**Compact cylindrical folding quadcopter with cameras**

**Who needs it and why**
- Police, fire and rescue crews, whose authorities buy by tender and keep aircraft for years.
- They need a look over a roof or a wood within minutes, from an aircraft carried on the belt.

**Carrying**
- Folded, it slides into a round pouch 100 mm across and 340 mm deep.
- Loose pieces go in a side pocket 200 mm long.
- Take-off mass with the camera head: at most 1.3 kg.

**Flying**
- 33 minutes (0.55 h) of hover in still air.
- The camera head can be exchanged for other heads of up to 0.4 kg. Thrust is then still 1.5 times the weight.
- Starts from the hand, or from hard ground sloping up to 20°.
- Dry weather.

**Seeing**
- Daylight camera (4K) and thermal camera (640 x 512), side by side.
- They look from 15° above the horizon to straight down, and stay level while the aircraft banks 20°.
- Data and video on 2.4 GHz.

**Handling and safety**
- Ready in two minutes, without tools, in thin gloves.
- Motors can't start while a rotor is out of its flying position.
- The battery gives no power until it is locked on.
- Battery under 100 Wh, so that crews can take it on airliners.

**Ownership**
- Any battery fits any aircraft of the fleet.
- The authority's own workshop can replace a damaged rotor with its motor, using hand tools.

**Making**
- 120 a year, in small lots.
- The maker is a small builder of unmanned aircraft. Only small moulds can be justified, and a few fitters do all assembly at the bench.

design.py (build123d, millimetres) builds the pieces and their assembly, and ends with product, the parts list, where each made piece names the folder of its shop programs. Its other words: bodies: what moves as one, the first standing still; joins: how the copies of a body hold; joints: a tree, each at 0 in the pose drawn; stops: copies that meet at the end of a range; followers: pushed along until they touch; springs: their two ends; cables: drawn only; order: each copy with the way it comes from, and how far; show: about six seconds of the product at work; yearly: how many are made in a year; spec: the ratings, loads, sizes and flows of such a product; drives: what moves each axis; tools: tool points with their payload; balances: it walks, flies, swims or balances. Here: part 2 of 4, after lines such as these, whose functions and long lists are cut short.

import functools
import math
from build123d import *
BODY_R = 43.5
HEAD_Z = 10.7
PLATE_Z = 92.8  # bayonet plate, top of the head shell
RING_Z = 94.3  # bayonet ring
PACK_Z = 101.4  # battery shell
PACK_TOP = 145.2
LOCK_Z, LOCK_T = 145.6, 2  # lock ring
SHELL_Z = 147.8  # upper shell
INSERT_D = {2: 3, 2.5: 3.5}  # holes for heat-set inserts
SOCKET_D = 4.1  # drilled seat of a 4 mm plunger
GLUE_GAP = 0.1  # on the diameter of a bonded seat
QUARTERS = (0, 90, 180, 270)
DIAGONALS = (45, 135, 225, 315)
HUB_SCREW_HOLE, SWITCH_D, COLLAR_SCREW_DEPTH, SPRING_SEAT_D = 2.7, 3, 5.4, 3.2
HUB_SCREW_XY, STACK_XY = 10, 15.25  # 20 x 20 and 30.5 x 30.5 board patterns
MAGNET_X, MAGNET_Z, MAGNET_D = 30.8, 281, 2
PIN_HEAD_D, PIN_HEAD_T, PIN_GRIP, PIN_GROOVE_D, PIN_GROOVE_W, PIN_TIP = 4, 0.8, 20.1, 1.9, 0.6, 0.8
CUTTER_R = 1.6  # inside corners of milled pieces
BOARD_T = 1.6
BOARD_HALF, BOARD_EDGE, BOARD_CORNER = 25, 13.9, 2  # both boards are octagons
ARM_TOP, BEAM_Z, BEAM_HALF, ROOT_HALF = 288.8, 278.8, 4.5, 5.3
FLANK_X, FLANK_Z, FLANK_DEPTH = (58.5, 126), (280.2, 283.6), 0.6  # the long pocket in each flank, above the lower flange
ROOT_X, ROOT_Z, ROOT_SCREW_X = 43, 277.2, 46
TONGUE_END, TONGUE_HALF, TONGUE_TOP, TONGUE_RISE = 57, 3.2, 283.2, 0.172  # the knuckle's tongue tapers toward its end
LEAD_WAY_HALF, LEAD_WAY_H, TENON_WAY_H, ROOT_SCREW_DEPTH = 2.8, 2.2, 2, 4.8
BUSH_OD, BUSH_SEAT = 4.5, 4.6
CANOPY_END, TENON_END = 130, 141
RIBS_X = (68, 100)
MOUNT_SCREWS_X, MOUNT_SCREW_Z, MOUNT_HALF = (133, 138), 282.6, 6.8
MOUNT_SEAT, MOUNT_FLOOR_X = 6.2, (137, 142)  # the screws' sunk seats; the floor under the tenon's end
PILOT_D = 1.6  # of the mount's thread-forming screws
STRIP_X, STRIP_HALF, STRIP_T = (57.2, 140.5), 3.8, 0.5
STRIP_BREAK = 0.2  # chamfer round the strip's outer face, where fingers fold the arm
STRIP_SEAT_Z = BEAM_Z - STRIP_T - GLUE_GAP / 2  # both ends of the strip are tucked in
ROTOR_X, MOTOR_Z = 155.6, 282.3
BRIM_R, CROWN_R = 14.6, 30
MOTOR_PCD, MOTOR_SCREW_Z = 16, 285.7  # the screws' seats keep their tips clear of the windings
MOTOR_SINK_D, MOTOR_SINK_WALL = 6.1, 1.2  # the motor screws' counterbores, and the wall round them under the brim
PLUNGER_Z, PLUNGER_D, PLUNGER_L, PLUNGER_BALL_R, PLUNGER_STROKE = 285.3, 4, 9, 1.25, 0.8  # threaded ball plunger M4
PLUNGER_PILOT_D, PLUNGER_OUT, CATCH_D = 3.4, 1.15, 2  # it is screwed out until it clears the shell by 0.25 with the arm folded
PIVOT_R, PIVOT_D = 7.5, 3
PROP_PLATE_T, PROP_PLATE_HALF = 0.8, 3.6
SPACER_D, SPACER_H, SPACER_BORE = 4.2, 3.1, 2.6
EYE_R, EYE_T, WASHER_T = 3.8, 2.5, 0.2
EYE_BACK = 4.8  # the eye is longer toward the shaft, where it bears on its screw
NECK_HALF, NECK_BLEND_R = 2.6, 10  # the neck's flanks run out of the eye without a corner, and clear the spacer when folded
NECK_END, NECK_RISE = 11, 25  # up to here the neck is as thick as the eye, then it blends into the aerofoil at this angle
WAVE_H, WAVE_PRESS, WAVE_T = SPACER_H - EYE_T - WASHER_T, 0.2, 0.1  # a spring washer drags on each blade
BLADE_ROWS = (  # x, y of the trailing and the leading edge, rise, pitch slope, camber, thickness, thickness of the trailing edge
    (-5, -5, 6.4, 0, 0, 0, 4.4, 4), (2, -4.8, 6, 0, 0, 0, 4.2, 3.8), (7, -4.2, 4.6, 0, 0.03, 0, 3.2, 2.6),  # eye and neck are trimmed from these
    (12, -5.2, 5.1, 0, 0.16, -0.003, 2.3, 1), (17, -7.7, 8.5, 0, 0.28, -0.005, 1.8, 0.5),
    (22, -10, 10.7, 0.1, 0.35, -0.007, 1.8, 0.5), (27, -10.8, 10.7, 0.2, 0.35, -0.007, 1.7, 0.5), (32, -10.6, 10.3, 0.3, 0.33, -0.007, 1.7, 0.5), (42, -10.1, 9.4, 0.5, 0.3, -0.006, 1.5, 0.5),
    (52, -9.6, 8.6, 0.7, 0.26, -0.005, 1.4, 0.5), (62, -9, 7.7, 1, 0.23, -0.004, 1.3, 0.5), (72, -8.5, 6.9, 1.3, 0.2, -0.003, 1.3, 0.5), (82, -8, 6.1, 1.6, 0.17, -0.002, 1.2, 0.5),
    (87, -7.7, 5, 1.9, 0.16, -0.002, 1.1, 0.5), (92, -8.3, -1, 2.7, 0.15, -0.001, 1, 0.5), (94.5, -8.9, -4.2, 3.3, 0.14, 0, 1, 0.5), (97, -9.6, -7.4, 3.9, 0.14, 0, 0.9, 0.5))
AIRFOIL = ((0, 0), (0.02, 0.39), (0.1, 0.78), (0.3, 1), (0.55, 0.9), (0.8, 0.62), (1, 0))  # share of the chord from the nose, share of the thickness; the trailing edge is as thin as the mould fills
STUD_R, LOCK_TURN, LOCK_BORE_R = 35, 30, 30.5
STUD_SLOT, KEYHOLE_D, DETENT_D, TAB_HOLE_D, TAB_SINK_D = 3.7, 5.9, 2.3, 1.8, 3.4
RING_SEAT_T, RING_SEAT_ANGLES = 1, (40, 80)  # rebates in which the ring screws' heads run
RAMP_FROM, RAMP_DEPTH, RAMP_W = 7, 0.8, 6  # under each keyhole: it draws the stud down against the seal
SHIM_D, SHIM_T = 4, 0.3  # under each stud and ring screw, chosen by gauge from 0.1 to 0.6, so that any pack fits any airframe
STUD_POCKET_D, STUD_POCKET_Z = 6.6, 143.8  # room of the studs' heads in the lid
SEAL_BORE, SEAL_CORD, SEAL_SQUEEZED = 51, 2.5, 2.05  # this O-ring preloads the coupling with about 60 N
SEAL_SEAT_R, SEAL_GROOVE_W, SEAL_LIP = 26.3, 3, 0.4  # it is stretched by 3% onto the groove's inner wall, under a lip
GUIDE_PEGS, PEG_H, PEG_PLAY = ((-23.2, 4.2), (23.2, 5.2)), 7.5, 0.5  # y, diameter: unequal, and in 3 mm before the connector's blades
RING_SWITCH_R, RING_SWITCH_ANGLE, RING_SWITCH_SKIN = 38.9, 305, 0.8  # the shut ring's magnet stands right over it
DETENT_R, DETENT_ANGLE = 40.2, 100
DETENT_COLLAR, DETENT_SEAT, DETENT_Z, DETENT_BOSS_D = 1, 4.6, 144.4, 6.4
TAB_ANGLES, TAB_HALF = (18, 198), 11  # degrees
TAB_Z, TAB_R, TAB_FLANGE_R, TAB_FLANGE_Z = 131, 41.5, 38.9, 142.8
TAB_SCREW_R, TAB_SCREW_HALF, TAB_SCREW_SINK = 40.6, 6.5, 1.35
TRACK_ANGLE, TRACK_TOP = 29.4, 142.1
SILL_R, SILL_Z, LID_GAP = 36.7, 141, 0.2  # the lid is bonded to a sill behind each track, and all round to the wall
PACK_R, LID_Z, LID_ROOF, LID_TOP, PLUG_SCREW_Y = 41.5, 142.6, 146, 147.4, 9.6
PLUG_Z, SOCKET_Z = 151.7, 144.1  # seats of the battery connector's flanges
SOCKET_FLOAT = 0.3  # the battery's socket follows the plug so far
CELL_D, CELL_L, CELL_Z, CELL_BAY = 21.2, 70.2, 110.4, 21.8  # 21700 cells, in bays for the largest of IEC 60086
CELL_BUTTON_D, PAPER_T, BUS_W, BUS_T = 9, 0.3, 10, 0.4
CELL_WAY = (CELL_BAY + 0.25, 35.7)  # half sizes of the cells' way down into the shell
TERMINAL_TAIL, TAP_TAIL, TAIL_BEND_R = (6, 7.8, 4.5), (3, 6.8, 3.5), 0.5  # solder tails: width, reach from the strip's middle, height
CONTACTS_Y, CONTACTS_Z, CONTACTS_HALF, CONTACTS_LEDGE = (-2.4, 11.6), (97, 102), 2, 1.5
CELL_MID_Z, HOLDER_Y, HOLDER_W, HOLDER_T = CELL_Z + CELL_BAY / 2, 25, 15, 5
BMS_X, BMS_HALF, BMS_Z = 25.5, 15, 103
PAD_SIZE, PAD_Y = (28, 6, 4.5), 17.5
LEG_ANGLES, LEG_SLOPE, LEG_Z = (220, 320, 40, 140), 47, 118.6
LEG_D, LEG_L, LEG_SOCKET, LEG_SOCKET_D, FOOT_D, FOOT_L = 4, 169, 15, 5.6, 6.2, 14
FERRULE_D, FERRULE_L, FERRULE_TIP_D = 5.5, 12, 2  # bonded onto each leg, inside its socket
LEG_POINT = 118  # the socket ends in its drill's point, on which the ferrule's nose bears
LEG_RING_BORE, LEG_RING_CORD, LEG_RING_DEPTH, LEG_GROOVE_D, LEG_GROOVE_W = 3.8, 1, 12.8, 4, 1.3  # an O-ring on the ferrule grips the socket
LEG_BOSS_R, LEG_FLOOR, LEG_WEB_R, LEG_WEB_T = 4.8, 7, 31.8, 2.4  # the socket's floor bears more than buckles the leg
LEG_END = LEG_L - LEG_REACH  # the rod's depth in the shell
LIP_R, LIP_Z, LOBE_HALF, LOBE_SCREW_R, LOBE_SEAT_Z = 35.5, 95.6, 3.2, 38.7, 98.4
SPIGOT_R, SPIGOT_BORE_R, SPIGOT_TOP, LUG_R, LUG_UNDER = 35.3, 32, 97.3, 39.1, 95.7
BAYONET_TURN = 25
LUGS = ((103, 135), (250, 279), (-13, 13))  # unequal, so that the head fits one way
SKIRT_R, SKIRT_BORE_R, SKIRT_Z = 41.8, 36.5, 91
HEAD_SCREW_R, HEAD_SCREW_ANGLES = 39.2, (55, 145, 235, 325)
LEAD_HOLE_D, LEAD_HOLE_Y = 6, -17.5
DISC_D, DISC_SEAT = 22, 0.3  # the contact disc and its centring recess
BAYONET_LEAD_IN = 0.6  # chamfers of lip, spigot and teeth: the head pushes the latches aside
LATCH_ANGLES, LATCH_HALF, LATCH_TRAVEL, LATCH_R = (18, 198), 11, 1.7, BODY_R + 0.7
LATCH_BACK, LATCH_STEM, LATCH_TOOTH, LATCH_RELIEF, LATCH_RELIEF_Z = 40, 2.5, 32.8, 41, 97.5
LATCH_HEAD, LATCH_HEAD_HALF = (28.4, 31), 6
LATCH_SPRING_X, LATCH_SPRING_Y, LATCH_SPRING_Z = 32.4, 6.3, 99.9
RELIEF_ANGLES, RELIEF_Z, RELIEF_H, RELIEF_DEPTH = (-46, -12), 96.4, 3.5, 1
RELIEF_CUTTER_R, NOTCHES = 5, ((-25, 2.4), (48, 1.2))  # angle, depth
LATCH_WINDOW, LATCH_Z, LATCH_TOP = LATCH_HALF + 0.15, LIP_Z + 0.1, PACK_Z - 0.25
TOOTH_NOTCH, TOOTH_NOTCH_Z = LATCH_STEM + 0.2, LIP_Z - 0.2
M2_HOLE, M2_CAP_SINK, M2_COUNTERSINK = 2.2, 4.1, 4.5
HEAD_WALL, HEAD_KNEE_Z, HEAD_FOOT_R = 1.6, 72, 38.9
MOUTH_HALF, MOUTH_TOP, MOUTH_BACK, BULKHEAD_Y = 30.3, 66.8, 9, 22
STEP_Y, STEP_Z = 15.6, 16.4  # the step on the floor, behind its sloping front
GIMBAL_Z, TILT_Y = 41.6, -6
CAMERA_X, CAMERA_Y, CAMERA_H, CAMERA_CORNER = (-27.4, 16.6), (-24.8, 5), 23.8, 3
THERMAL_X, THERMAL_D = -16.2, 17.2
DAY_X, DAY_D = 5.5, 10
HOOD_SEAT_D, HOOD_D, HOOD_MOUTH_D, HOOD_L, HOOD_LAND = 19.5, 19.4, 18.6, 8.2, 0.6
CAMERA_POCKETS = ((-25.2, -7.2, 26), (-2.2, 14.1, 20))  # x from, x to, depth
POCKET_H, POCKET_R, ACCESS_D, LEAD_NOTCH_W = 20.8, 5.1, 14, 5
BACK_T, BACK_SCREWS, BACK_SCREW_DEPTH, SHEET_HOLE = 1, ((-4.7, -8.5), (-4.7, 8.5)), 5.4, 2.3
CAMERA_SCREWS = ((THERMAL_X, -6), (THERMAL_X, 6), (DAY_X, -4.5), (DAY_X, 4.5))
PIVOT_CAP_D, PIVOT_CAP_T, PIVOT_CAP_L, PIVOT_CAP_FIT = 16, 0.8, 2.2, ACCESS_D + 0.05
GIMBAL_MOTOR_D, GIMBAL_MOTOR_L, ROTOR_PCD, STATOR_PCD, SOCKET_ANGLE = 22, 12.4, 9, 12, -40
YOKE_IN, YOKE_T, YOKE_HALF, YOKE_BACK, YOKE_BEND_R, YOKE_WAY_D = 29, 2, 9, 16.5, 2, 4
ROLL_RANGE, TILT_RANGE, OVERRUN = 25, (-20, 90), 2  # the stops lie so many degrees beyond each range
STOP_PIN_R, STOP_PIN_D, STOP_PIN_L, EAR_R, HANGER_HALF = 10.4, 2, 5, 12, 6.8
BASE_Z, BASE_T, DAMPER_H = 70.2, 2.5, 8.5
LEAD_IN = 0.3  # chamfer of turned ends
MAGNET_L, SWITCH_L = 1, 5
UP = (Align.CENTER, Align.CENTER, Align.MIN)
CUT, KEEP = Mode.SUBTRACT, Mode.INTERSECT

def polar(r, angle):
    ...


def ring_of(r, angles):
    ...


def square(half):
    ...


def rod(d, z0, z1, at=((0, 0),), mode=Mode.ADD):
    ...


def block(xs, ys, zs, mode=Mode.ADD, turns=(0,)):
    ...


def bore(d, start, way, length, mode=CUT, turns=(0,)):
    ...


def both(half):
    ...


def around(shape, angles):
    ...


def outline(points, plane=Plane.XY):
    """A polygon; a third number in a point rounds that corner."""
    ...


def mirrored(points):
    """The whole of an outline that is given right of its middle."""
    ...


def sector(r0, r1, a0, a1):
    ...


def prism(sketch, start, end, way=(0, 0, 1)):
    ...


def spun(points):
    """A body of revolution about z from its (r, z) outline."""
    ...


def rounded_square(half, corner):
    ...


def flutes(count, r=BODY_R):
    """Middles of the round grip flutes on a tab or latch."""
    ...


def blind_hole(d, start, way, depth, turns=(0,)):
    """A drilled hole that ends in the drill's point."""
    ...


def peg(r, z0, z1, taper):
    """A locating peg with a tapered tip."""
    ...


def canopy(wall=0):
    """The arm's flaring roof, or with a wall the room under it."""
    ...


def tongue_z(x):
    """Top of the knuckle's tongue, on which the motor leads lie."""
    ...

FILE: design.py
def make_arm():
    end, gap = STRIP_X[0], GLUE_GAP
    with BuildPart() as root:
        add(prism(outline([(ROOT_X, ROOT_Z), (50, ROOT_Z, 20), (end, ROOT_Z + 0.3), (end, ARM_TOP - 2), (46, ARM_TOP, 10), (ROOT_X, ARM_TOP)], Plane.XZ), *both(ROOT_HALF), (0, 1, 0)))
        add(prism(outline([(40, -6), (58, -BEAM_HALF - 0.4), (58, BEAM_HALF + 0.4), (40, 6)]), 270, 295), mode=KEEP)
        for s in (-1, 1):  # pockets that leave a flange and a slanted gusset on each flank
            add(prism(outline([(44.6, 286.6), (49.5, 283.6), (end, 283.6), (end, 286.2)], Plane.XZ), BEAM_HALF, 6, (0, s, 0)), mode=CUT)
    with BuildPart() as ribs:
        for x in RIBS_X:
            add(prism(outline(mirrored([(BEAM_HALF - 0.1, FLANK_Z[1] + 0.1), (13, 286), (13, ARM_TOP)]), Plane.YZ), x - 0.6, x + 0.6, (1, 0, 0)))
        add(canopy(0.5), mode=KEEP)
    with BuildPart() as arm:
        add(canopy())
        add(canopy(1.2), mode=CUT)
        add(prism(outline([(120, 278.6), (CANOPY_END, 284.6), (CANOPY_END, 290), (135, 290), (135, 278.6)], Plane.XZ), -20, 20, (0, 1, 0)), mode=CUT)
        block((ROOT_X, CANOPY_END), both(BEAM_HALF), (BEAM_Z, ARM_TOP - 0.9))
        block((CANOPY_END, TENON_END), both(BEAM_HALF), (BEAM_Z, 286))  # tenon in the motor mount
        add(ribs.part)
        add(root.part)
        flank = outline([(FLANK_X[0], FLANK_Z[0], 0.5), (FLANK_X[1], FLANK_Z[0], 0.5), (FLANK_X[1], FLANK_Z[1], 2), (FLANK_X[0], FLANK_Z[1], 2)], Plane.XZ)
        add([prism(flank, BEAM_HALF - FLANK_DEPTH, BEAM_HALF, (0, s, 0)) for s in (-1, 1)], mode=CUT)
        # socket of the knuckle's tongue and the strip's end, and way of the motor leads
        mouth = ROOT_X - 1
        add(prism(outline([(mouth, STRIP_SEAT_Z), (end, STRIP_SEAT_Z), (end, tongue_z(end) + gap), (mouth, tongue_z(mouth) + gap)], Plane.XZ), *both(TONGUE_HALF + gap), (0, 1, 0)), mode=CUT)
        add(prism(outline([(mouth, 279), (ROOT_X + CUTTER_R, 279), (ROOT_X + CUTTER_R, tongue_z(ROOT_X)), (mouth, tongue_z(mouth) + 2.2)], Plane.XZ), *both(TONGUE_HALF + gap), (0, 1, 0)), mode=CUT)  # lead-in
        block((mouth, end), both(STRIP_HALF + 2 * gap), (STRIP_SEAT_Z, BEAM_Z), CUT)  # the strip slides in here
        roof, throat = tongue_z(end) + LEAD_WAY_H, BEAM_Z + TENON_WAY_H
        channel = [(mouth, 280), (end, 280), (end, 278), (TENON_END + 1, 278), (TENON_END + 1, throat), (129, throat), (121, roof), (end, roof), (mouth, tongue_z(mouth) + LEAD_WAY_H)]
        add(prism(outline(channel, Plane.XZ), *both(LEAD_WAY_HALF), (0, 1, 0)), mode=CUT)
        rod(SHEET_HOLE, ROOT_Z, BEAM_Z, [(ROOT_SCREW_X, 0)], CUT)
        for x in MOUNT_SCREWS_X:
            bore(PILOT_D, (x, -5, MOUNT_SCREW_Z), (0, 1, 0), 10)
    return arm.part


def make_motor_mount():
    start, tip = CANOPY_END + 0.2, ROTOR_X + BRIM_R
    def crown(less):
        with BuildPart() as barrel:
            bore(2 * (CROWN_R - less), (120, 0, ARM_TOP - CROWN_R), (1, 0, 0), 60, Mode.ADD)
        return barrel.part
    with BuildPart() as mount:
        with BuildSketch(Plane.XY.offset(280)):
            add(outline([(start, -13.2), (ROTOR_X, -BRIM_R), (ROTOR_X, BRIM_R), (start, 13.2)]))
            with Locations((ROTOR_X, 0)):
                Circle(BRIM_R)
        extrude(amount=10)
        add(crown(1.1), mode=CUT)
        rod(23, MOTOR_Z, 290, [(ROTOR_X, 0)])  # the motor's seat
        rod(MOTOR_PCD + MOTOR_SINK_D + 2 * MOTOR_SINK_WALL, MOTOR_SCREW_Z - MOTOR_SINK_WALL, 290, [(ROTOR_X, 0)])  # walls in the counterbores
        block((start, 143), both(MOUNT_HALF), (BEAM_Z, 290))
        add(prism(outline([(MOUNT_FLOOR_X[0] - 2, BEAM_Z), (MOUNT_FLOOR_X[0], ROOT_Z), (MOUNT_FLOOR_X[1], ROOT_Z), (MOUNT_FLOOR_X[1], BEAM_Z)], Plane.XZ), *both(MOUNT_HALF), (0, 1, 0)))  # takes the thrust's moment
        block((143, 147), both(MOUNT_HALF), (MOTOR_Z, 290))
        with BuildPart(mode=Mode.PRIVATE) as lug:  # guards the motor's outer side
            add(Pos(ROTOR_X, 0) * spun([(11, 290), (11, MOTOR_Z), (11.5, MOTOR_Z), (12.5, 279), (13.4, 279), (13.9, 290)]))
            add(prism(outline(mirrored([(4.2, 279, 1.5), (8, 283), (8, 290)]), Plane.YZ), ROTOR_X, tip, (1, 0, 0)), mode=KEEP)
        add(lug.part)
        bore(7, (tip, 0, PLUNGER_Z), (-1, 0, 0), 3, Mode.ADD)
        add(crown(0), mode=KEEP)
        block((start, TENON_END + 0.2), both(BEAM_HALF + GLUE_GAP), (STRIP_SEAT_Z, 286 + GLUE_GAP / 2), CUT)  # bonded to the arm's tenon
        block((start, 144), both(LEAD_WAY_HALF), (BEAM_Z, 281.6), CUT)
        for x in MOUNT_SCREWS_X:
            bore(2.2, (x, -MOUNT_HALF, MOUNT_SCREW_Z), (0, 1, 0), 2 * MOUNT_HALF)
            for s in (-1, 1):
                bore(4.4, (x, s * MOUNT_SEAT, MOUNT_SCREW_Z), (0, s, 0), MOUNT_HALF - MOUNT_SEAT)
                bore(4.2, (x, s * MOUNT_HALF, MOUNT_SCREW_Z), (0, s, 0), BRIM_R - MOUNT_HALF)  # lets the head pass under the brim
        screws = [(ROTOR_X + x, y) for x, y in ring_of(MOTOR_PCD / 2, DIAGONALS)]
        rod(3.3, MOTOR_Z, 290, screws, CUT)
        rod(MOTOR_SINK_D, MOTOR_SCREW_Z, 290, screws, CUT)
        rod(7, MOTOR_Z, 286.6, [(ROTOR_X, 0)], CUT)  # clears the shaft's end
        bore(PLUNGER_PILOT_D, (tip, 0, PLUNGER_Z), (-1, 0, 0), BRIM_R - 2.5)  # the plunger forms its own thread, which keeps it set
    return mount.part


def strip_outline():
    half = [(ROOT_X + 0.3, STRIP_HALF, 0.6), (STRIP_X[1], STRIP_HALF, 1)]
    return outline([*[(x, -y, *r) for x, y, *r in half], *reversed(half)])


def make_wire_cover():
    """Slides in from the root over the laid leads, and closes their channel. Bonded by an adhesive that wicks in along its edges, and screwed to the knuckle, it stiffens the arm."""
    with BuildPart() as strip:
        extrude(strip_outline(), amount=STRIP_T)
        chamfer(strip.edges().group_by(Axis.Z)[0], STRIP_BREAK)
        rod(SHEET_HOLE, 0, STRIP_T, [(ROOT_SCREW_X, 0)], CUT)
    return strip.part


def make_propeller_plate():
    with BuildPart() as plate:
        with BuildSketch():
            SlotCenterToCenter(2 * PIVOT_R, 2 * PROP_PLATE_HALF)
        extrude(amount=PROP_PLATE_T)
        rod(PIVOT_D, 0, PROP_PLATE_T, ring_of(PIVOT_R, (0, 180)), CUT)
        rod(SPACER_BORE, 0, PROP_PLATE_T, mode=CUT)
    return plate.part


def make_propeller_spacer():
    with BuildPart() as spacer:
        rod(SPACER_D, 0, SPACER_H)
        rod(SPACER_BORE, 0, SPACER_H, mode=CUT)
    return spacer.part


def mean_line(row, y):
    """Height of the blade's mean surface at one row."""
    rise, slope, camber = row[3:6]
    return rise + slope * y + camber * y * y


def airfoil(row, side):
    """Points of one section's back (1) or belly (-1), from the nose to the trailing edge."""
    _, trail, nose, *_, thickness, edge = row
    shares = [(nose + (trail - nose) * along, full * thickness + (1 - full) * edge * (along > 0.3)) for along, full in AIRFOIL]
    return [(y, mean_line(row, y) + side * t / 2) for y, t in shares]


def root_plan(length):
    """Eye and neck from above; beyond the neck it clears the blade."""
    flank_y = NECK_HALF + NECK_BLEND_R
    flank = Vector(math.sqrt((EYE_R + NECK_BLEND_R) ** 2 - flank_y ** 2), flank_y)  # centre of the flank's arc, which touches the eye
    with BuildSketch() as plan:
        with BuildLine():
            back = CenterArc((EYE_R - EYE_BACK, 0), EYE_R, 180, -90)
            side = Line(back @ 1, (0, EYE_R))
            eye = RadiusArc(side @ 1, flank.normalized() * EYE_R, EYE_R)
            neck = RadiusArc(eye @ 1, flank + (NECK_BLEND_R, 0), -NECK_BLEND_R)
            Polyline(neck @ 1, (length, flank_y), (length, 0))
            mirror(about=Plane.XZ)
        make_face()
    return plan.sketch


def root_side(length):
    """Eye and neck from the side: flat where they pass between the plates."""
    run, rise = polar(length, NECK_RISE)
    upper = [(-EYE_BACK - 1, EYE_T / 2), (NECK_END, EYE_T / 2, NECK_BLEND_R), (NECK_END + run, EYE_T / 2 + rise)]
    return outline([*upper, *[(x, -z, *r) for x, z, *r in reversed(upper)]], Plane.XZ)


@functools.cache
def blade():
    length = BLADE_ROWS[-1][0] + 1
    steps = [math.sqrt(along) for along, _ in AIRFOIL]  # close round the nose, which keeps it round
    with BuildPart() as part:
        for row in BLADE_ROWS:
            back, belly = airfoil(row, 1), airfoil(row, -1)
            with BuildSketch(Plane.YZ.offset(row[0])):
                with BuildLine():
                    add(Edge.make_spline([Vector(p) for p in back[:0:-1] + belly], parameters=[1 - s for s in steps[:0:-1]] + [1 + s for s in steps]))
                    Line(back[-1], belly[-1])
                make_face()
        loft()
        extrude(root_plan(length), amount=length, both=True, mode=KEEP)
        extrude(root_side(length), amount=length, both=True, mode=KEEP)
        rod(PIVOT_D + 0.2, -2, 2, mode=CUT)
    return part.part


def make_anticlockwise_blade():
    with BuildPart() as part:
        add(blade())
    return part.part


def make_clockwise_blade():
    with BuildPart() as part:
        add(blade())
        mirror(about=Plane.XZ, mode=Mode.REPLACE)
    return part.part


# ======== Battery module
TAB_SCREWS = ring_of(TAB_SCREW_R, [a + side for a in TAB_ANGLES for side in both(TAB_SCREW_HALF)])
KEYHOLES = ring_of(STUD_R, [a + LOCK_TURN for a in QUARTERS])
DETENT_HOLES = ring_of(DETENT_R, (DETENT_ANGLE, DETENT_ANGLE + LOCK_TURN))
RING_SWITCH = polar(RING_SWITCH_R, RING_SWITCH_ANGLE)


def stud_slot():
    with BuildSketch() as slot:
        with BuildLine(mode=Mode.PRIVATE) as path:
            CenterArc((0, 0), STUD_R, 0, LOCK_TURN)
        SlotArc(path.edge(), STUD_SLOT)
    return slot.sketch


def ring_seat():
    with BuildSketch() as seat:
        add(sector(STUD_R - 2.8, BODY_R + 4, *RING_SEAT_ANGLES))
        fillet(seat.vertices().filter_by(lambda v: math.hypot(v.X, v.Y) < STUD_R), 2.6)
    return seat.sketch


RAMP_SLOPE = RAMP_DEPTH / (STUD_R * math.radians(LOCK_TURN - RAMP_FROM))


def stud_ramp():
    """Falls from a keyhole to the ring's underside."""
    with BuildPart() as ramp:
        with BuildSketch():
            with BuildLine(mode=Mode.PRIVATE) as path:
                CenterArc((0, 0), STUD_R, RAMP_FROM, LOCK_TURN - RAMP_FROM)
            SlotArc(path.edge(), RAMP_W)
        extrude(amount=RAMP_DEPTH)
        middle = (RAMP_FROM + LOCK_TURN) / 2
        split(bisect_by=Plane((*polar(STUD_R, middle), RAMP_DEPTH / 2 + RAMP_SLOPE * RAMP_W / 3), z_dir=(*polar(RAMP_SLOPE, middle - 90), 1)), keep=Keep.BOTTOM)
    return ramp.part

def make_lock_ring():
    """Turns on the battery's lid; its keyholes catch the airframe's studs, and their ramps draw them tight."""
    with BuildPart() as ring:
        rod(2 * BODY_R, 0, LOCK_T)
        rod(2 * LOCK_BORE_R, 0, LOCK_T, mode=CUT)
        add(around(prism(ring_seat(), RING_SEAT_T, LOCK_T), QUARTERS), mode=CUT)
        # keyholes, slots of the ring screws, detent holes, the magnet's seat and the tabs' screws
        add(around(prism(stud_slot(), 0, LOCK_T), QUARTERS + DIAGONALS), mode=CUT)
        rod(KEYHOLE_D, 0, LOCK_T, KEYHOLES, CUT)
        add(around(stud_ramp(), QUARTERS), mode=CUT)
        rod(DETENT_D, 0, LOCK_T, DETENT_HOLES, CUT)
        rod(MAGNET_D + GLUE_GAP, 0, MAGNET_L, [RING_SWITCH], CUT)
        rod(TAB_HOLE_D, 0, LOCK_T, TAB_SCREWS, CUT)
        rod(TAB_SINK_D, LOCK_T - TAB_SCREW_SINK, LOCK_T, TAB_SCREWS, CUT)
    return ring.part


def tab_outline(inner_r):
    with BuildSketch() as shape:
        add(sector(inner_r, BODY_R, *both(TAB_HALF)))
        with Locations(*flutes(6)):
            Circle(CUTTER_R, mode=CUT)
    return shape.sketch


def make_thumb_tab():
    with BuildPart() as tab:
        add(prism(tab_outline(TAB_R), TAB_Z, TAB_FLANGE_Z))
        add(prism(tab_outline(TAB_FLANGE_R), TAB_FLANGE_Z, LOCK_Z))
        rod(1.6, TAB_FLANGE_Z, LOCK_Z, ring_of(TAB_SCREW_R, both(TAB_SCREW_HALF)), CUT)  # tapped
    return tab.part


def leg_place(angle):
    """On the shell's skin, with z up the leg."""
    return Rot(0, 0, angle) * Pos(BODY_R, 0, LEG_Z) * Rot(0, LEG_SLOPE - 90, 0)


def point_z(d):
    """Depth of a leg socket's point at this diameter."""
    return (LEG_SOCKET_D - d) / 2 / math.tan(math.radians(LEG_POINT / 2))


def make_battery_shell():
    floor, half, bay_z = BMS_Z, CELL_BAY / 2, CELL_Z + (CELL_BAY - CELL_D) / 2
    with BuildPart() as cradle:  # sunk into the bayonet ring
        for x in both(half):
            bore(CELL_BAY + 2.8, (x, -36.8, bay_z), (0, 1, 0), 73.6, Mode.ADD)
        block(both(half), both(36.8), (bay_z - half - 1.4, bay_z))
        rod(2 * PACK_R - 0.6, 90, floor + 1, mode=KEEP)
    with BuildPart() as guide:  # of a head latch, with its springs' seats
        nose = LATCH_BACK - LATCH_TRAVEL
        for s in (-1, 1):
            add(prism(outline([(LATCH_HEAD[1] + 1.7, s * (LATCH_STEM + 0.2)), (nose - 1.2, s * (LATCH_STEM + 0.2)), (nose, s * 3.9), (nose, s * 9), (LATCH_HEAD[1], s * 9), (LATCH_HEAD[1], s * 4.4)]), LATCH_RELIEF_Z + 0.1, PACK_Z))
            bore(2.8, (LATCH_SPRING_X, s * LATCH_SPRING_Y, LATCH_SPRING_Z), (1, 0, 0), 8)
    with BuildPart() as inside:
        behind = spun([(39.7, 126.5), (43, 126.5), (43, LID_Z), (SILL_R, LID_Z), (SILL_R, SILL_Z), (39.7, SILL_Z - 1)]) & prism(sector(30, 50, *both(TRACK_ANGLE + 3.5)), 120, 150)
        add(around(behind, (0, 180)))  # wall and sill behind each track
        with Locations(*[leg_place(a) for a in LEG_ANGLES]):
            Cylinder(LEG_BOSS_R, 2 * (LEG_SOCKET + LEG_FLOOR))
        block((LEG_WEB_R, 43), both(LEG_WEB_T / 2), (floor, 132), turns=LEG_ANGLES)  # webs that tie the legs' sockets to floor and wall
        rod(7, 126, LID_Z, ring_of(STUD_R, DIAGONALS))
        block((STUD_R, 42), both(0.8), (122, LID_Z), turns=DIAGONALS)
        rod(6.6, floor, PACK_Z + 6.5, ring_of(LOBE_SCREW_R, DIAGONALS))
        rod(DETENT_BOSS_D, 138.5, DETENT_Z, [polar(DETENT_R, DETENT_ANGLE)])
        for s in (-1, 1):  # card guides of the protection board
            block((BMS_X - 1.3, BMS_X + BOARD_T + 1.3), (s * (BMS_HALF - 1), s * (BMS_HALF + 1.4)), (floor, 136))
            block((BMS_X, 41), (s * (BMS_HALF + 0.2), s * (BMS_HALF + 1.4)), (floor, 116))
        block((BMS_X - 0.15, BMS_X + BOARD_T + 0.15), both(BMS_HALF + 0.15), (floor, 137), CUT)
        rod(2 * BODY_R - 1, PACK_Z, PACK_TOP, mode=KEEP)
    with BuildPart() as track:
        add(spun([(TAB_R - 0.2, 130.7), (BODY_R + 1, 127.4), (BODY_R + 1, PACK_TOP), (TAB_FLANGE_R - 0.3, PACK_TOP), (TAB_FLANGE_R - 0.3, TRACK_TOP), (TAB_R - 0.2, TRACK_TOP)]))
        add(prism(sector(30, 50, -TRACK_ANGLE, TRACK_ANGLE), 120, 150), mode=KEEP)
    with BuildPart() as shell:
        add(spun([(0, PACK_Z), (BODY_R, PACK_Z), (BODY_R, PACK_TOP), (PACK_R, PACK_TOP), (PACK_R, floor), (0, floor)]))
        add(cradle.part)
        add(inside.part)
        add(around(guide.part, LATCH_ANGLES))
        add(around(track.part, (0, 180)), mode=CUT)
        for x in both(half):
            bore(CELL_BAY, (x, -35.6, bay_z), (0, 1, 0), 71.2)
        block(*map(both, CELL_WAY), (bay_z, PACK_TOP), CUT)  # the cells' way down
        # the spring contacts are bonded in from below, against two ledges
        (front, back), width = CONTACTS_Y, both(CONTACTS_HALF + GLUE_GAP)
        block(width, (front - GLUE_GAP, back + GLUE_GAP), (90, CONTACTS_Z[1]), CUT)
        block(width, (front + CONTACTS_LEDGE, back - CONTACTS_LEDGE), (90, 110), CUT)
        with Locations(*[leg_place(a) for a in LEG_ANGLES]):
            Cylinder(LEG_SOCKET_D / 2, 2 * LEG_SOCKET, mode=CUT)
            Cone(3.4, LEG_SOCKET_D / 2, 7, mode=CUT)  # lead-in
            with Locations((0, 0, LEG_SOCKET)):
                Cone(LEG_SOCKET_D / 2, 0, point_z(0), align=UP, mode=CUT)
            with Locations((-LEG_SOCKET_D / 2, 0)):
                Cylinder(0.4, 2 * LEG_SOCKET, mode=CUT)  # lets the air past the O-ring
        rod(INSERT_D[2], LID_Z - SHIM_T - 5, LID_Z, ring_of(STUD_R, DIAGONALS), CUT)
        rod(SHIM_D + 0.3, LID_Z - SHIM_T, LID_Z, ring_of(STUD_R, DIAGONALS), CUT)
        rod(INSERT_D[2], PACK_Z, PACK_Z + 5.2, ring_of(LOBE_SCREW_R, DIAGONALS), CUT)
        rod(SOCKET_D, DETENT_Z - DETENT_SEAT, PACK_TOP, [polar(DETENT_R, DETENT_ANGLE)], CUT)
        rod(5, DETENT_Z, PACK_TOP, [polar(DETENT_R, DETENT_ANGLE)], CUT)
    return shell.part


def make_battery_lid():
    r, pilot, roof = PACK_R - LID_GAP, LOCK_BORE_R - 0.2, LID_ROOF
    groove, rim_r, rim_z = SHELL_Z - SEAL_SQUEEZED, SEAL_SEAT_R - 1.2, roof - 1.4
    screws = ring_of(PLUG_SCREW_Y, (90, 270))
    with BuildPart() as lid:
        add(spun([(0, roof), (rim_r, roof), (rim_r, rim_z), (pilot - 1.4, rim_z), (pilot - 1.4, LID_Z), (r, LID_Z), (r, PACK_TOP), (pilot, PACK_TOP), (pilot, LID_TOP - 0.3), (pilot - 0.3, LID_TOP), (0, LID_TOP)]))
        for s in (-1, 1):  # corners that close the cells' way
            block(both(CELL_WAY[0] - LID_GAP), (s * 32, s * (CELL_WAY[1] - LID_GAP)), (LID_Z, PACK_TOP))
        inner, outer = SEAL_SEAT_R, SEAL_SEAT_R + SEAL_GROOVE_W
        add(spun([(inner, groove), (outer, groove), (outer, SHELL_Z), (inner + SEAL_LIP, SHELL_Z), (inner + SEAL_LIP, LID_TOP - 0.3), (inner, LID_TOP - 0.8)]), mode=CUT)
        add(around(prism(sector(TAB_FLANGE_R - 0.3, 43, *both(TRACK_ANGLE)), LID_Z, PACK_TOP), (0, 180)), mode=CUT)
        rod(DETENT_BOSS_D + 2 * LID_GAP, LID_Z, PACK_TOP, [polar(DETENT_R, DETENT_ANGLE)], CUT)
        for x in both(CELL_BAY / 2):  # room for the upper cells
            bore(CELL_BAY, (x, -35.6, CELL_Z + CELL_BAY + 0.8), (0, 1, 0), 71.2)
        rod(STUD_POCKET_D, STUD_POCKET_Z, PACK_TOP, ring_of(STUD_R, QUARTERS), CUT)
        block((STUD_R, PACK_R), both(STUD_POCKET_D / 2), (STUD_POCKET_Z, PACK_TOP), CUT, turns=(0, 180))  # these two open into the tracks
        rod(SHIM_D + 0.3, LID_Z, PACK_TOP, ring_of(STUD_R, DIAGONALS), CUT)
        rod(SWITCH_D + 2 * GLUE_GAP, LID_Z, PACK_TOP - RING_SWITCH_SKIN, [RING_SWITCH], CUT)
        for y, d in GUIDE_PEGS:
            add(Pos(0, y) * peg(d / 2, rim_z, SHELL_Z + PEG_H, 1.6))
        block(both(5.3), both(13.8), (SOCKET_Z - 1.3, roof))  # seat of the socket
        rod(6, SOCKET_Z - 4.2, roof, screws)
        block(both(3.6 + SOCKET_FLOAT), both(12.1 + SOCKET_FLOAT), (SOCKET_Z, SHELL_Z), CUT)
        block(both(3.6 + SOCKET_FLOAT), both(6.6 + SOCKET_FLOAT), (139, SHELL_Z), CUT)
        block((0, 6), both(5.8), (139, roof), CUT)  # way of the socket's leads
        rod(INSERT_D[2], 139, SOCKET_Z, screws, CUT)
    return lid.part


def solder_tail(width, reach, height):
    """Runs along x from a strip's middle and turns up, away from the cells."""
    with BuildPart() as tail:
        edge = [(0, 0), (reach + BUS_T, 0, TAIL_BEND_R + BUS_T), (reach + BUS_T, height), (reach, height), (reach, BUS_T, TAIL_BEND_R), (0, BUS_T)]
        add(prism(outline(edge, Plane.XZ), *both(width / 2), (0, 1, 0)))
    return tail.part


def make_cell_link():
    """Joins two cells; its balance lead is soldered to the tail before the strip is laser-welded on. Origin: between the poles."""
    with BuildPart() as link:
        block(both(BUS_W / 2), both((CELL_BAY + BUS_W) / 2), (0, BUS_T))
        add(solder_tail(*TAP_TAIL))
    return link.part


def make_cell_terminal():
    """One pole of the pack; its lead is soldered to the tail before the strip is laser-welded on. Origin: on the pole."""
    with BuildPart() as terminal:
        block(both(BUS_W / 2), both(BUS_W / 2), (0, BUS_T))
        add(solder_tail(*TERMINAL_TAIL))
    return terminal.part


def make_cell_holder():
    """A rubber cradle between the four cells, bonded to them; a balance lead passes its hole."""
    with BuildPart() as holder:
        with BuildSketch():
            Rectangle(HOLDER_W, HOLDER_W)
            with Locations(*square(CELL_BAY / 2)):
                Circle(CELL_D / 2, mode=CUT)
            Circle(2, mode=CUT)
        extrude(amount=HOLDER_T)
    return holder.part


def make_end_sheet():
    """Fish paper over the bus strips and poles. The tails and their leads stand through its windows, and the leads leave by its notch."""
    half, low = CELL_BAY / 2, -CELL_BAY / 2 - BUS_W / 2
    with BuildPart() as sheet:
        with BuildSketch():
            add(outline([(-18, low, 2), (18, low, 2), (18, -5.5), (13, -3, 2), (13, 3, 2), (18, 5.5), (18, 18, 2), (-18, 18, 2)]))
            Circle(5.2, mode=CUT)
            with Locations(*[(half - TERMINAL_TAIL[1], z) for z in both(half)]):
                Circle(3.5, mode=CUT)
        extrude(amount=PAPER_T)
    return sheet.part


def make_cell_pad():
    with BuildPart() as pad:
        with BuildSketch():
            RectangleRounded(*PAD_SIZE[:2], 1)
        extrude(amount=PAD_SIZE[2])
    return pad.part


def make_leg_ferrule():
    """Spreads the rod's thrust on the socket's floor, and carries the O-ring. Origin: where the socket's point begins."""
    r, ring = FERRULE_D / 2, LEG_RING_DEPTH - LEG_SOCKET
    with BuildPart() as ferrule:
        add(spun([(0, -FERRULE_L), (r, -FERRULE_L), (r, point_z(FERRULE_D)), (FERRULE_TIP_D / 2, point_z(FERRULE_TIP_D)), (0, point_z(FERRULE_TIP_D))]))
        add(sleeve(FERRULE_D, LEG_GROOVE_D, ring - LEG_GROOVE_W / 2, ring + LEG_GROOVE_W / 2), mode=CUT)
        rod(LEG_D + GLUE_GAP, -FERRULE_L, LEG_END - LEG_SOCKET, mode=CUT)
    return ferrule.part


def make_foot():
    """Origin: the middle of its ball."""
    r = FOOT_D / 2
    with BuildPart() as foot:
        Sphere(r)
        add(spun([(0, 0), (r, 0), (r, FOOT_L, 0.5), (0, FOOT_L)]))
        rod(LEG_D, 0, FOOT_L, mode=CUT)
    return foot.part


# ======== Head bayonet
def between_lobes(r, a0, a1):
    """What lies within r between two screw lobes, were they at these angles."""
    with BuildSketch() as bay:
        add(sector(LIP_R - 4, r, a0, a1))
        with PolarLocations(LIP_R + 5, 2, a0, 2 * (a1 - a0)):
            RectangleRounded(10, 2 * LOBE_HALF, CUTTER_R, mode=CUT)
        fillet(bay.vertices().filter_by(lambda v: math.hypot(v.X, v.Y) > r - 0.01), CUTTER_R)
    return bay.sketch


def ring_bay():
    """One of the four bays in which the lugs turn."""
    return between_lobes(PACK_R, -45, 45)


def ring_notch(lug):
    """Lets a lug through the lip."""
    start = lug[0] - BAYONET_TURN
    return between_lobes(LUG_R + 1.7, start if start in DIAGONALS else start - 1, lug[1] - BAYONET_TURN + 1)


def make_bayonet_ring():
    cutter = BODY_R + RELIEF_CUTTER_R
    with BuildSketch() as reliefs:
        with BuildLine(mode=Mode.PRIVATE) as path:
            CenterArc((0, 0), cutter - RELIEF_DEPTH, RELIEF_ANGLES[0], RELIEF_ANGLES[1] - RELIEF_ANGLES[0])
        SlotArc(path.edge(), 2 * RELIEF_CUTTER_R)
        with Locations(*[polar(cutter - depth, angle) for angle, depth in NOTCHES]):
            Circle(RELIEF_CUTTER_R)
    with BuildPart() as ring:
        rod(2 * BODY_R, RING_Z, PACK_Z)
        add(spun([(0, RING_Z), (LIP_R + BAYONET_LEAD_IN, RING_Z), (LIP_R, RING_Z + BAYONET_LEAD_IN), (LIP_R, PACK_Z), (0, PACK_Z)]), mode=CUT)
        add(around(prism(ring_bay(), LIP_Z, PACK_Z), QUARTERS), mode=CUT)
        add([prism(ring_notch(lug), RING_Z, PACK_Z) for lug in LUGS], mode=CUT)
        block((38, 45), both(LATCH_WINDOW), (LIP_Z, PACK_Z), CUT, turns=LATCH_ANGLES)
        add(around(prism(reliefs.sketch, RELIEF_Z, RELIEF_Z + RELIEF_H), (0, 180)), mode=CUT)
        rod(M2_HOLE, RING_Z, PACK_Z, ring_of(LOBE_SCREW_R, DIAGONALS), CUT)
        rod(M2_CAP_SINK, RING_Z, LOBE_SEAT_Z, ring_of(LOBE_SCREW_R, DIAGONALS), CUT)
    return ring.part


def latch_outline():
    edge = [(LATCH_HEAD[0], LATCH_HEAD_HALF, 0.5), (LATCH_HEAD[1], LATCH_HEAD_HALF), (LATCH_HEAD[1], LATCH_STEM, CUTTER_R), (LATCH_BACK, LATCH_STEM, CUTTER_R), (LATCH_BACK, LATCH_HALF), (45, LATCH_HALF)]
    with BuildSketch() as shape:
        add(outline([*[(x, -y, *r) for x, y, *r in edge], *reversed(edge)]))
        Circle(LATCH_R, mode=KEEP)
        with Locations(*flutes(7, LATCH_R)):
            Circle(CUTTER_R, mode=CUT)
    return shape.sketch


def make_head_latch():
    """A ribbed button; its tooth lies in a notch of the head's spigot."""
    with BuildPart() as latch:
        add(prism(latch_outline(), LATCH_Z, LATCH_TOP))
        block((LATCH_TOOTH, LATCH_RELIEF), both(LATCH_HALF), (LIP_Z, LATCH_RELIEF_Z), CUT)  # passes over spigot and lugs
        add(prism(outline([(LATCH_TOOTH - BAYONET_LEAD_IN, LATCH_Z), (LATCH_TOOTH, LATCH_Z), (LATCH_TOOTH, LATCH_Z + BAYONET_LEAD_IN)], Plane.XZ), *both(LATCH_HALF), (0, 1, 0)), mode=CUT)
    return latch.part


def lug_outline():
    with BuildSketch() as shape:
        for a0, a1 in LUGS:
            add(sector(SPIGOT_R - 1, LUG_R, a0, a1))
            with PolarLocations(LIP_R, 2, a0, 2 * (a1 - a0)):  # their ends stop on the ring's lobes
                Rectangle(10, 2 * LOBE_HALF, mode=CUT)
        Circle(SPIGOT_R)
        fillet(shape.vertices().filter_by(lambda v: abs(math.hypot(v.X, v.Y) - SPIGOT_R) < 0.01), CUTTER_R)
    return shape.sketch


def make_bayonet_plate():
    with BuildPart() as plate:
        add(spun([(0, PLATE_Z), (SKIRT_BORE_R, PLATE_Z), (SKIRT_BORE_R, SKIRT_Z), (SKIRT_R - LEAD_IN, SKIRT_Z), (SKIRT_R, SKIRT_Z + LEAD_IN), (SKIRT_R, PLATE_Z), (BODY_R, PLATE_Z), (BODY_R, RING_Z), (SPIGOT_R, RING_Z), (SPIGOT_R, LUG_UNDER), (0, LUG_UNDER)]))
        add(prism(lug_outline(), LUG_UNDER, SPIGOT_TOP))
        add(spun([(0, RING_Z), (SPIGOT_BORE_R, RING_Z), (SPIGOT_BORE_R, SPIGOT_TOP - BAYONET_LEAD_IN), (SPIGOT_BORE_R + BAYONET_LEAD_IN, SPIGOT_TOP), (0, SPIGOT_TOP)]), mode=CUT)
        rod(DISC_D + GLUE_GAP, RING_Z - DISC_SEAT, RING_Z, mode=CUT)
        block((30, 38), both(TOOTH_NOTCH), (TOOTH_NOTCH_Z, SPIGOT_TOP), CUT, turns=LATCH_ANGLES)
        rod(M2_HOLE, PLATE_Z, RING_Z, square(STACK_XY) + square(HUB_SCREW_XY), CUT)
        rod(LEAD_HOLE_D, PLATE_Z, RING_Z, [(0, LEAD_HOLE_Y)], CUT)  # the contact disc's lead
        with Locations(*[(*p, RING_Z) for p in ring_of(HEAD_SCREW_R, HEAD_SCREW_ANGLES)]):
            CounterSinkHole(M2_HOLE / 2, M2_COUNTERSINK / 2, counter_sink_angle=90)
    return plate.part


# ======== Camera head
def make_head_shell():
    def side(less):
        """The flat grip panels on both sides."""
        return prism(outline(mirrored([(38.1 - less, HEAD_Z - 1), (41.2 - less, 64, 10), (45 - less, 77), (45 - less, 95)]), Plane.XZ), -50, 50, (0, 1, 0))
    def taper(less, corner):
        return spun([(0, HEAD_Z + less), (HEAD_FOOT_R - less, HEAD_Z + less, corner), (BODY_R - less, HEAD_KNEE_Z, 60), (BODY_R - less, PLATE_Z), (0, PLATE_Z)])
    with BuildPart() as grooves:
        with BuildSketch(Plane.YZ.offset(30)):
            with Locations(*[(0, 4 + 4.6 * k) for k in range(17)]):
                Rectangle(60, 1.1, rotation=-52)
            add(outline(mirrored([(5.6, 14.5, 2), (11.2, 62, 6), (4, 70, 3)])), mode=KEEP)
        extrude(amount=20)
        add(side(0.6), mode=CUT)
    with BuildPart() as ledge:
        add(prism(outline(mirrored([(24, HEAD_Z), (24, HEAD_Z + HEAD_WALL - 0.1), (20.6, HEAD_Z + HEAD_WALL + 0.1, 2), (19, STEP_Z, 1.5)]), Plane.XZ), MOUTH_BACK, BULKHEAD_Y + 0.5, (0, 1, 0)))
        add(prism(outline([(MOUTH_BACK + 1, HEAD_Z), (STEP_Y, STEP_Z + 0.5), (BULKHEAD_Y + 1, STEP_Z + 0.5), (BULKHEAD_Y + 1, HEAD_Z)], Plane.YZ), -25, 25, (1, 0, 0)), mode=KEEP)
    with BuildPart() as room:
        add(taper(HEAD_WALL, 1))
        add(side(HEAD_WALL), mode=KEEP)
        block(both(45), (BULKHEAD_Y, BULKHEAD_Y + 1.2), (HEAD_Z, 66), CUT)
        block(both(12), (BULKHEAD_Y, BULKHEAD_Y + 1.2), (29.5, 66))  # slot for the roll motor
        add(ledge.part, mode=CUT)
        add([Pos(p) * spun([(0, SKIRT_Z), (3, SKIRT_Z), (3, 84), (0, 81)]) for p in ring_of(HEAD_SCREW_R, HEAD_SCREW_ANGLES)], mode=CUT)
    with BuildPart() as shell:
        add(taper(0, 3))
        add(side(0), mode=KEEP)
        add(room.part, mode=CUT)
        add(around(grooves.part, (0, 180)), mode=CUT)
        with BuildSketch(Plane.XZ.offset(-MOUTH_BACK)) as mouth:
            with Locations((0, MOUTH_TOP - 120)):
                Circle(120)
            Rectangle(2 * MOUTH_HALF, 70, align=(Align.CENTER, Align.MIN), mode=KEEP)
            fillet(mouth.vertices().group_by(Axis.Y)[-1], 11)
        extrude(amount=65, mode=CUT)
        rod(INSERT_D[2], SKIRT_Z - 5.5, SKIRT_Z, ring_of(HEAD_SCREW_R, HEAD_SCREW_ANGLES), CUT)
        rod(7, HEAD_Z, HEAD_Z + 3, [(0, 29.5)], CUT)  # window of the ground sensor
    return shell.part


def make_gimbal_base():
    back, stop = YOKE_BACK + GIMBAL_MOTOR_L, math.radians(ROLL_RANGE + OVERRUN)
    stop_z = GIMBAL_Z + (YOKE_HALF + HANGER_HALF * math.sin(stop)) / math.cos(stop)
    with BuildPart() as base:
        add(prism(rounded_square(STACK_XY + 3.8, 3.8), BASE_Z, BASE_Z + BASE_T))
        add(prism(rounded_square(12, 5), BASE_Z, BASE_Z + BASE_T), mode=CUT)
        block(both(HANGER_HALF), (17, back + 3), (BASE_Z, BASE_Z + BASE_T))
        block(both(HANGER_HALF), (20, back + 3), (53.6, BASE_Z))
        block(both(HANGER_HALF), (YOKE_BACK - YOKE_T, 20), (stop_z, stop_z + 2))  # the yoke meets this ledge at both ends of the roll
        block(both(5), (21.6, back + 3), (55.4, BASE_Z + BASE_T), CUT)
        block(both(HANGER_HALF), (back, back + 3), (GIMBAL_Z, 54))
        bore(19, (0, back, GIMBAL_Z), (0, 1, 0), 3, Mode.ADD)
        bore(5, (0, back, GIMBAL_Z), (0, 1, 0), 3)
        for x, z in ring_of(STATOR_PCD / 2, DIAGONALS):
            bore(2.3, (x, back, GIMBAL_Z + z), (0, 1, 0), 3)
        rod(2.3, BASE_Z, BASE_Z + BASE_T, square(STACK_XY), CUT)
    return base.part


STOP_PIN = polar(STOP_PIN_R, 180 - sum(TILT_RANGE) / 2)  # y and z from the tilt axis


def yoke_ears():
    """On the left eye: the camera's stop pin meets them at both ends of the tilt."""
    edge = 180 - (TILT_RANGE[1] - TILT_RANGE[0]) / 2 - OVERRUN - math.degrees(math.asin(STOP_PIN_D / 2 / STOP_PIN_R))
    return [sector(YOKE_HALF - 1, EAR_R, *span) for span in ((edge - 22, edge), (-edge, 22 - edge))]


def make_yoke():  # about the roll axis, from the body's middle plane
    out, inner = YOKE_IN + YOKE_T, YOKE_BACK - YOKE_T
    with BuildPart() as yoke:
        add(prism(outline([(-out, -20), (-YOKE_IN, -20), (-YOKE_IN, inner, YOKE_BEND_R), (YOKE_IN, inner, YOKE_BEND_R), (YOKE_IN, -20), (out, -20), (out, YOKE_BACK, YOKE_BEND_R + YOKE_T), (-out, YOKE_BACK, YOKE_BEND_R + YOKE_T)]), *both(YOKE_HALF)))
        with BuildSketch(Plane.YZ):
            with Locations((TILT_Y + 20, 0)):
                SlotCenterToCenter(40, 2 * YOKE_HALF)
        extrude(amount=40, both=True, mode=KEEP)
        add([prism(Plane.YZ * Pos(TILT_Y, 0) * ear, -out, -YOKE_IN, (1, 0, 0)) for ear in yoke_ears()])
        bore(BUSH_OD, (-out, TILT_Y, 0), (1, 0, 0), YOKE_T)
        bore(YOKE_WAY_D, (YOKE_IN, TILT_Y, 0), (1, 0, 0), YOKE_T)
        bore(YOKE_WAY_D, (0, inner, 0), (0, 1, 0), YOKE_T)
        for y, z in ring_of(STATOR_PCD / 2, DIAGONALS):
            bore(SHEET_HOLE, (YOKE_IN, TILT_Y + y, z), (1, 0, 0), YOKE_T)
        for x, z in ring_of(ROTOR_PCD / 2, DIAGONALS):
            bore(SHEET_HOLE, (x, inner, z), (0, 1, 0), YOKE_T)
    return yoke.part


def camera_face():
    """The housing's outline seen from the front, in x and z."""
    return outline([(x, z, CAMERA_CORNER) for x, z in zip((*CAMERA_X, *CAMERA_X[::-1]), (-CAMERA_H / 2,) * 2 + (CAMERA_H / 2,) * 2)])


def camera_pocket(x0, x1):
    return outline([(x0, -POCKET_H / 2, POCKET_R), (x1, -POCKET_H / 2, POCKET_R), (x1, POCKET_H / 2, POCKET_R), (x0, POCKET_H / 2, POCKET_R)])


def make_camera_housing():
    front, back = CAMERA_Y
    with BuildPart() as housing:
        add(prism(Plane.XZ * camera_face(), front, back, (0, 1, 0)))
        for x0, x1, depth in CAMERA_POCKETS:
            add(prism(Plane.XZ * camera_pocket(x0, x1), back - depth, back, (0, 1, 0)), mode=CUT)
        bore(THERMAL_D, (THERMAL_X, front, 0), (0, 1, 0), 5)
        bore(HOOD_SEAT_D, (DAY_X, front, 0), (0, 1, 0), HOOD_L)
        bore(DAY_D, (DAY_X, front, 0), (0, 1, 0), 12)
        # the driver's way to the tilt rotor's screws, their holes, and the back's screws
        bore(ACCESS_D, (CAMERA_X[0], TILT_Y, 0), (1, 0, 0), 30)
        block((CAMERA_POCKETS[0][1] - 1, CAMERA_POCKETS[1][0] + 1), (TILT_Y, back), both(LEAD_NOTCH_W / 2), CUT)  # the thermal core's lead slides in here
        bore(STOP_PIN_D, (CAMERA_X[0], TILT_Y + STOP_PIN[0], STOP_PIN[1]), (1, 0, 0), 4)
        bore(YOKE_WAY_D, (10, TILT_Y, 0), (1, 0, 0), 10)
        for y, z in ring_of(ROTOR_PCD / 2, DIAGONALS):
            bore(M2_HOLE, (10, TILT_Y + y, z), (1, 0, 0), 10)
        for x, z in BACK_SCREWS:
            blind_hole(2, (x, back, z), (0, -1, 0), BACK_SCREW_DEPTH)
    return housing.part


def make_lens_hood():
    """Origin: the middle of its mouth."""
    r = HOOD_D / 2
    with BuildPart() as hood:
        add(spun([(HOOD_MOUTH_D / 2, 0), (r, 0), (r, LEAD_IN - HOOD_L), (r - LEAD_IN, -HOOD_L), (DAY_D / 2, -HOOD_L), (DAY_D / 2, HOOD_LAND - HOOD_L)]))
    return hood.part


def make_camera_back():
    with BuildPart() as back:
        extrude(camera_face(), amount=BACK_T)
        rod(SHEET_HOLE, 0, BACK_T, BACK_SCREWS + CAMERA_SCREWS, CUT)
    return back.part


def make_pivot_cap():
    """Pressed into the housing's left wall; tapped M2 for the pivot screw."""
    r = PIVOT_CAP_FIT / 2
    with BuildPart() as cap:
        add(spun([(1, PIVOT_CAP_T), (PIVOT_CAP_D / 2, PIVOT_CAP_T), (PIVOT_CAP_D / 2, 0), (r, 0), (r, LEAD_IN - PIVOT_CAP_L), (r - LEAD_IN, -PIVOT_CAP_L), (1, -PIVOT_CAP_L)]))
    return cap.part

def board_corners():
    return [tuple(Vector(BOARD_HALF, y).rotate(Axis.Z, a))[:2] for a in QUARTERS for y in both(BOARD_EDGE)]


def board(hole):
    with BuildPart() as bare:
        extrude(outline([(*p, BOARD_CORNER) for p in board_corners()]), amount=BOARD_T)
        rod(hole, 0, BOARD_T, square(STACK_XY), CUT)
    return bare.part


def make_flight_controller():
    return board(4)


def make_gimbal_controller():
    return board(2.2)


# ======== Bought pieces
SCREWS = {  # name: standard, thread, length; those in metal threads are set with threadlocker
    "Collar screw": ("ISO7045", 1.6, 5), "Rangefinder screw": ("ISO7045", 1.6, 4), "Tab screw": ("ISO7045", 1.6, 3),
    "Cap screw": ("ISO10642", 2, 8), "Head screw": ("ISO10642", 2, 8), "Hub screw": ("ISO7380", 2.5, 16), "Board screw": ("ISO7380", 2.5, 8),
    "Plug screw": ("ISO7045", 2, 5), "Radio screw": ("ISO7045", 2, 4), "Sink screw": ("ISO7045", 2, 5), "Port screw": ("ISO7045", 2, 5), "Root screw": ("ISO7045", 2, 5), "Mount screw": ("TAPPING", 2, 6), "Lid screw": ("ISO7045", 2, 5),
    "Motor screw": ("ISO7380", 3, 6), "Propeller screw": ("ISO4762", 2.5, 8), "Lobe screw": ("ISO4762", 2, 6), "Plate screw": ("ISO7045", 2, 5),
    "Damper screw": ("ISO7045", 2, 5), "Base screw": ("ISO7045", 2, 6), "Yoke screw": ("ISO7045", 2, 5), "Rotor screw": ("ISO7045", 2, 5), "Back screw": ("ISO7045", 2, 4),
}
HEADS = {("TAPPING", 2): (3.8, 1.66), ("ISO7045", 1.6): (3.2, 1.3), ("ISO7045", 2): (4, 1.6), ("ISO4762", 2): (3.8, 2), ("ISO4762", 2.5): (4.5, 2.5), ("ISO7380", 2.5): (4.7, 1.4), ("ISO7380", 3): (5.7, 1.65), ("ISO10642", 2): (4.48, 1.24)}
SHOULDER_SCREWS = {  # name: head diameter and height, length of the 3 mm shoulder, length of the M2 thread
    "Blade screw": (4.4, 1.4, 5, 3.5), "Stud": (5, 1.3, 2.5, 4), "Ring screw": (5, 0.8, 4, 4), "Socket screw": (5, 1.3, 1.6, 4), "Pivot screw": (5, 1.3, 4, 3),
}


def hex_socket(across, top, depth):
    with BuildSketch(Plane.XY.offset(top)) as key:
        RegularPolygon(across / 2, 6, major_radius=False)
    extrude(key.sketch, amount=-depth, mode=CUT)


@functools.cache
def make_screw(standard, d, length):
    across, high = HEADS[standard, d]
    r, head = d / 2, across / 2
    crown = {
        "ISO4762": [(r, 0), (head, 0), (head, 0.9 * high), (0.92 * head, high), (0, high)],
        **dict.fromkeys(("ISO7045", "TAPPING"), [(r, 0), (head, 0), (head, high, 0.55 * high), (0, high)]),
        "ISO7380": [(r, 0), (head, 0), (head, 0.5 * high, 0.35 * high), (0.42 * head, high), (0, high)],
        "ISO10642": [(r, -high), (head, 0), (0, 0)],
    }[standard]
    tip, lead_in = (0.2 * r, 0.8 * d) if standard == "TAPPING" else (0.76 * r, 0.12 * d)
    with BuildPart() as screw:
        add(spun([(0, -length), (tip, -length), (r, lead_in - length), *crown]))
        if standard in ("ISO7045", "TAPPING"):
            block(both(0.45 * d), both(0.12 * d), (0.35 * high, high), CUT, turns=(0, 90))
        else:
            hex_socket((0.75 if standard == "ISO4762" else 0.62) * d, crown[-1][1], 0.55 * high)
    return screw.part


def make_shoulder_screw(across, high, shoulder, thread):
    """Origin: where the shoulder seats."""
    r = PIVOT_D / 2 - 0.015
    with BuildPart() as screw:
        add(spun([(0, -thread), (0.75, -thread), (1, 0.25 - thread), (1, 0), (r, 0), (r, shoulder), (across / 2, shoulder), (across / 2, shoulder + high, 0.3), (0, shoulder + high)]))
        hex_socket(1.5, shoulder + high, high)
    return screw.part


def sleeve(outer, inner, z0, z1):
    with BuildPart() as part:
        rod(outer, z0, z1)
        if inner:
            rod(inner, z0, z1, mode=CUT)
    return part.part


def make_bush(length):
    """Flanged polymer bush 3 x 4.5, flange 7.5 x 0.75."""
    end = 0.75 - length
    with BuildPart() as bush:
        add(spun([(1.52, 0.75), (3.75, 0.75), (3.75, 0), (BUSH_OD / 2, 0), (BUSH_OD / 2, end + 0.5), (BUSH_OD / 2 - 0.3, end), (1.52, end)]))
    return bush.part


def make_e_clip():
    with BuildPart() as clip:
        rod(4.5, 0, 0.5)
        rod(PIN_GROOVE_D, 0, 0.5, mode=CUT)
        block((0, 3), both(0.82), (0, 0.5), CUT)
    return clip.part


def make_standoff(across, d, length, stud=0):
    with BuildPart() as standoff:
        with BuildSketch():
            RegularPolygon(across / 2, 6, major_radius=False)
        extrude(amount=length)
        rod(d, length - 4 if stud else 0, length, mode=CUT)
        if stud:
            rod(d, -stud, 0)
    return standoff.part


def make_grommet():
    with BuildPart() as grommet:
        add(spun([(1.27, 0), (3.2, 0), (3.2, BOARD_T), (2, BOARD_T), (2, 2 * BOARD_T), (3.2, 2 * BOARD_T), (3.2, 3 * BOARD_T), (1.27, 3 * BOARD_T)]))
    return grommet.part


def make_lead_grommet():
    r, top = LEAD_HOLE_D / 2, RING_Z - PLATE_Z
    with BuildPart() as grommet:
        add(spun([(r - 0.8, -0.6), (r + 0.8, -0.6), (r + 0.8, 0), (r, 0), (r, top), (r + 0.8, top), (r + 0.8, top + 0.6), (r - 0.8, top + 0.6)]))
    return grommet.part


def make_o_ring(inside, cord):
    with BuildPart() as ring:
        Torus((inside + cord) / 2, cord / 2)
    return ring.part


def make_wave_washer():
    """Bowed, at its free height; it stands on z = 0."""
    high, half = WAVE_H + WAVE_PRESS - WAVE_T, 2.5
    with BuildPart() as washer:
        with BuildSketch(Plane.XZ):
            with BuildLine():
                for z in (0, WAVE_T):
                    ThreePointArc((-half, z + high), (0, z), (half, z + high))
                for x in both(half):
                    Line((x, high), (x, high + WAVE_T))
            make_face()
        extrude(amount=half, both=True)
        add(sleeve(2 * half - 0.02, PIVOT_D + 0.1, -1, 1), mode=KEEP)
    return washer.part


def make_damper():
    with BuildPart() as damper:
        add(spun([(1, 0), (3.5, 0), (3.5, 1.5), (2.4, DAMPER_H / 2, 3), (3.5, DAMPER_H - 1.5), (3.5, DAMPER_H), (1, DAMPER_H), (1, DAMPER_H + 5), (0, DAMPER_H + 5), (0, 3.3), (1, 3.3)]))
    return damper.part


def make_plunger_body():
    """Threaded ball plunger M4 x 9, slotted at its nose. Origin: the middle of that nose."""
    r, room = PLUNGER_D / 2, PLUNGER_BALL_R + 0.05
    with BuildPart() as body:
        add(spun([(0, -PLUNGER_L), (r - LEAD_IN, -PLUNGER_L), (r, LEAD_IN - PLUNGER_L), (r, -0.2), (r - 0.2, 0), (room - 0.1, 0), (room, -0.2), (room, -7), (0, -7)]))
        block(both(r), both(0.25), (-0.5, 0), CUT)
    return body.part


def make_detent_body():
    """Smooth ball plunger GN 614-4. Origin: under its collar."""
    with BuildPart() as body:
        add(spun([(0, -4), (1.7, -4), (PLUNGER_D / 2, -3.7), (PLUNGER_D / 2, 0), (2.3, 0), (2.3, DETENT_COLLAR), (1.4, DETENT_COLLAR), (1.55, 0.7), (1.55, -3.5), (0, -3.5)]))
    return body.part


def make_ball(r, tip):
    with BuildPart() as ball:
        with Locations((0, 0, tip - r)):
            Sphere(r)
    return ball.part


# The propeller motor, a 2206 outrunner that hangs below its mounting face at z = 0.
MOTOR_TEETH = [30 * k + 15 for k in range(12)]
MOTOR_BEARINGS_Z = (-4.2, -10.4)


def make_motor_base():
    with BuildPart() as base:
        add(spun([(3, 0), (11, 0), (12, -3.3), (5, -3.3), (5, -10.4), (4, -10.4), (4, -7.4), (3.3, -7.4), (3.3, -4.2), (4, -4.2), (4, -1.2), (3, -1.2)]))
        rod(3, -3.3, 0, ring_of(MOTOR_PCD / 2, DIAGONALS), CUT)
        block((-13, -7), both(LEAD_WAY_HALF), (-3.3, -1), CUT)  # the leads' exit
    return base.part
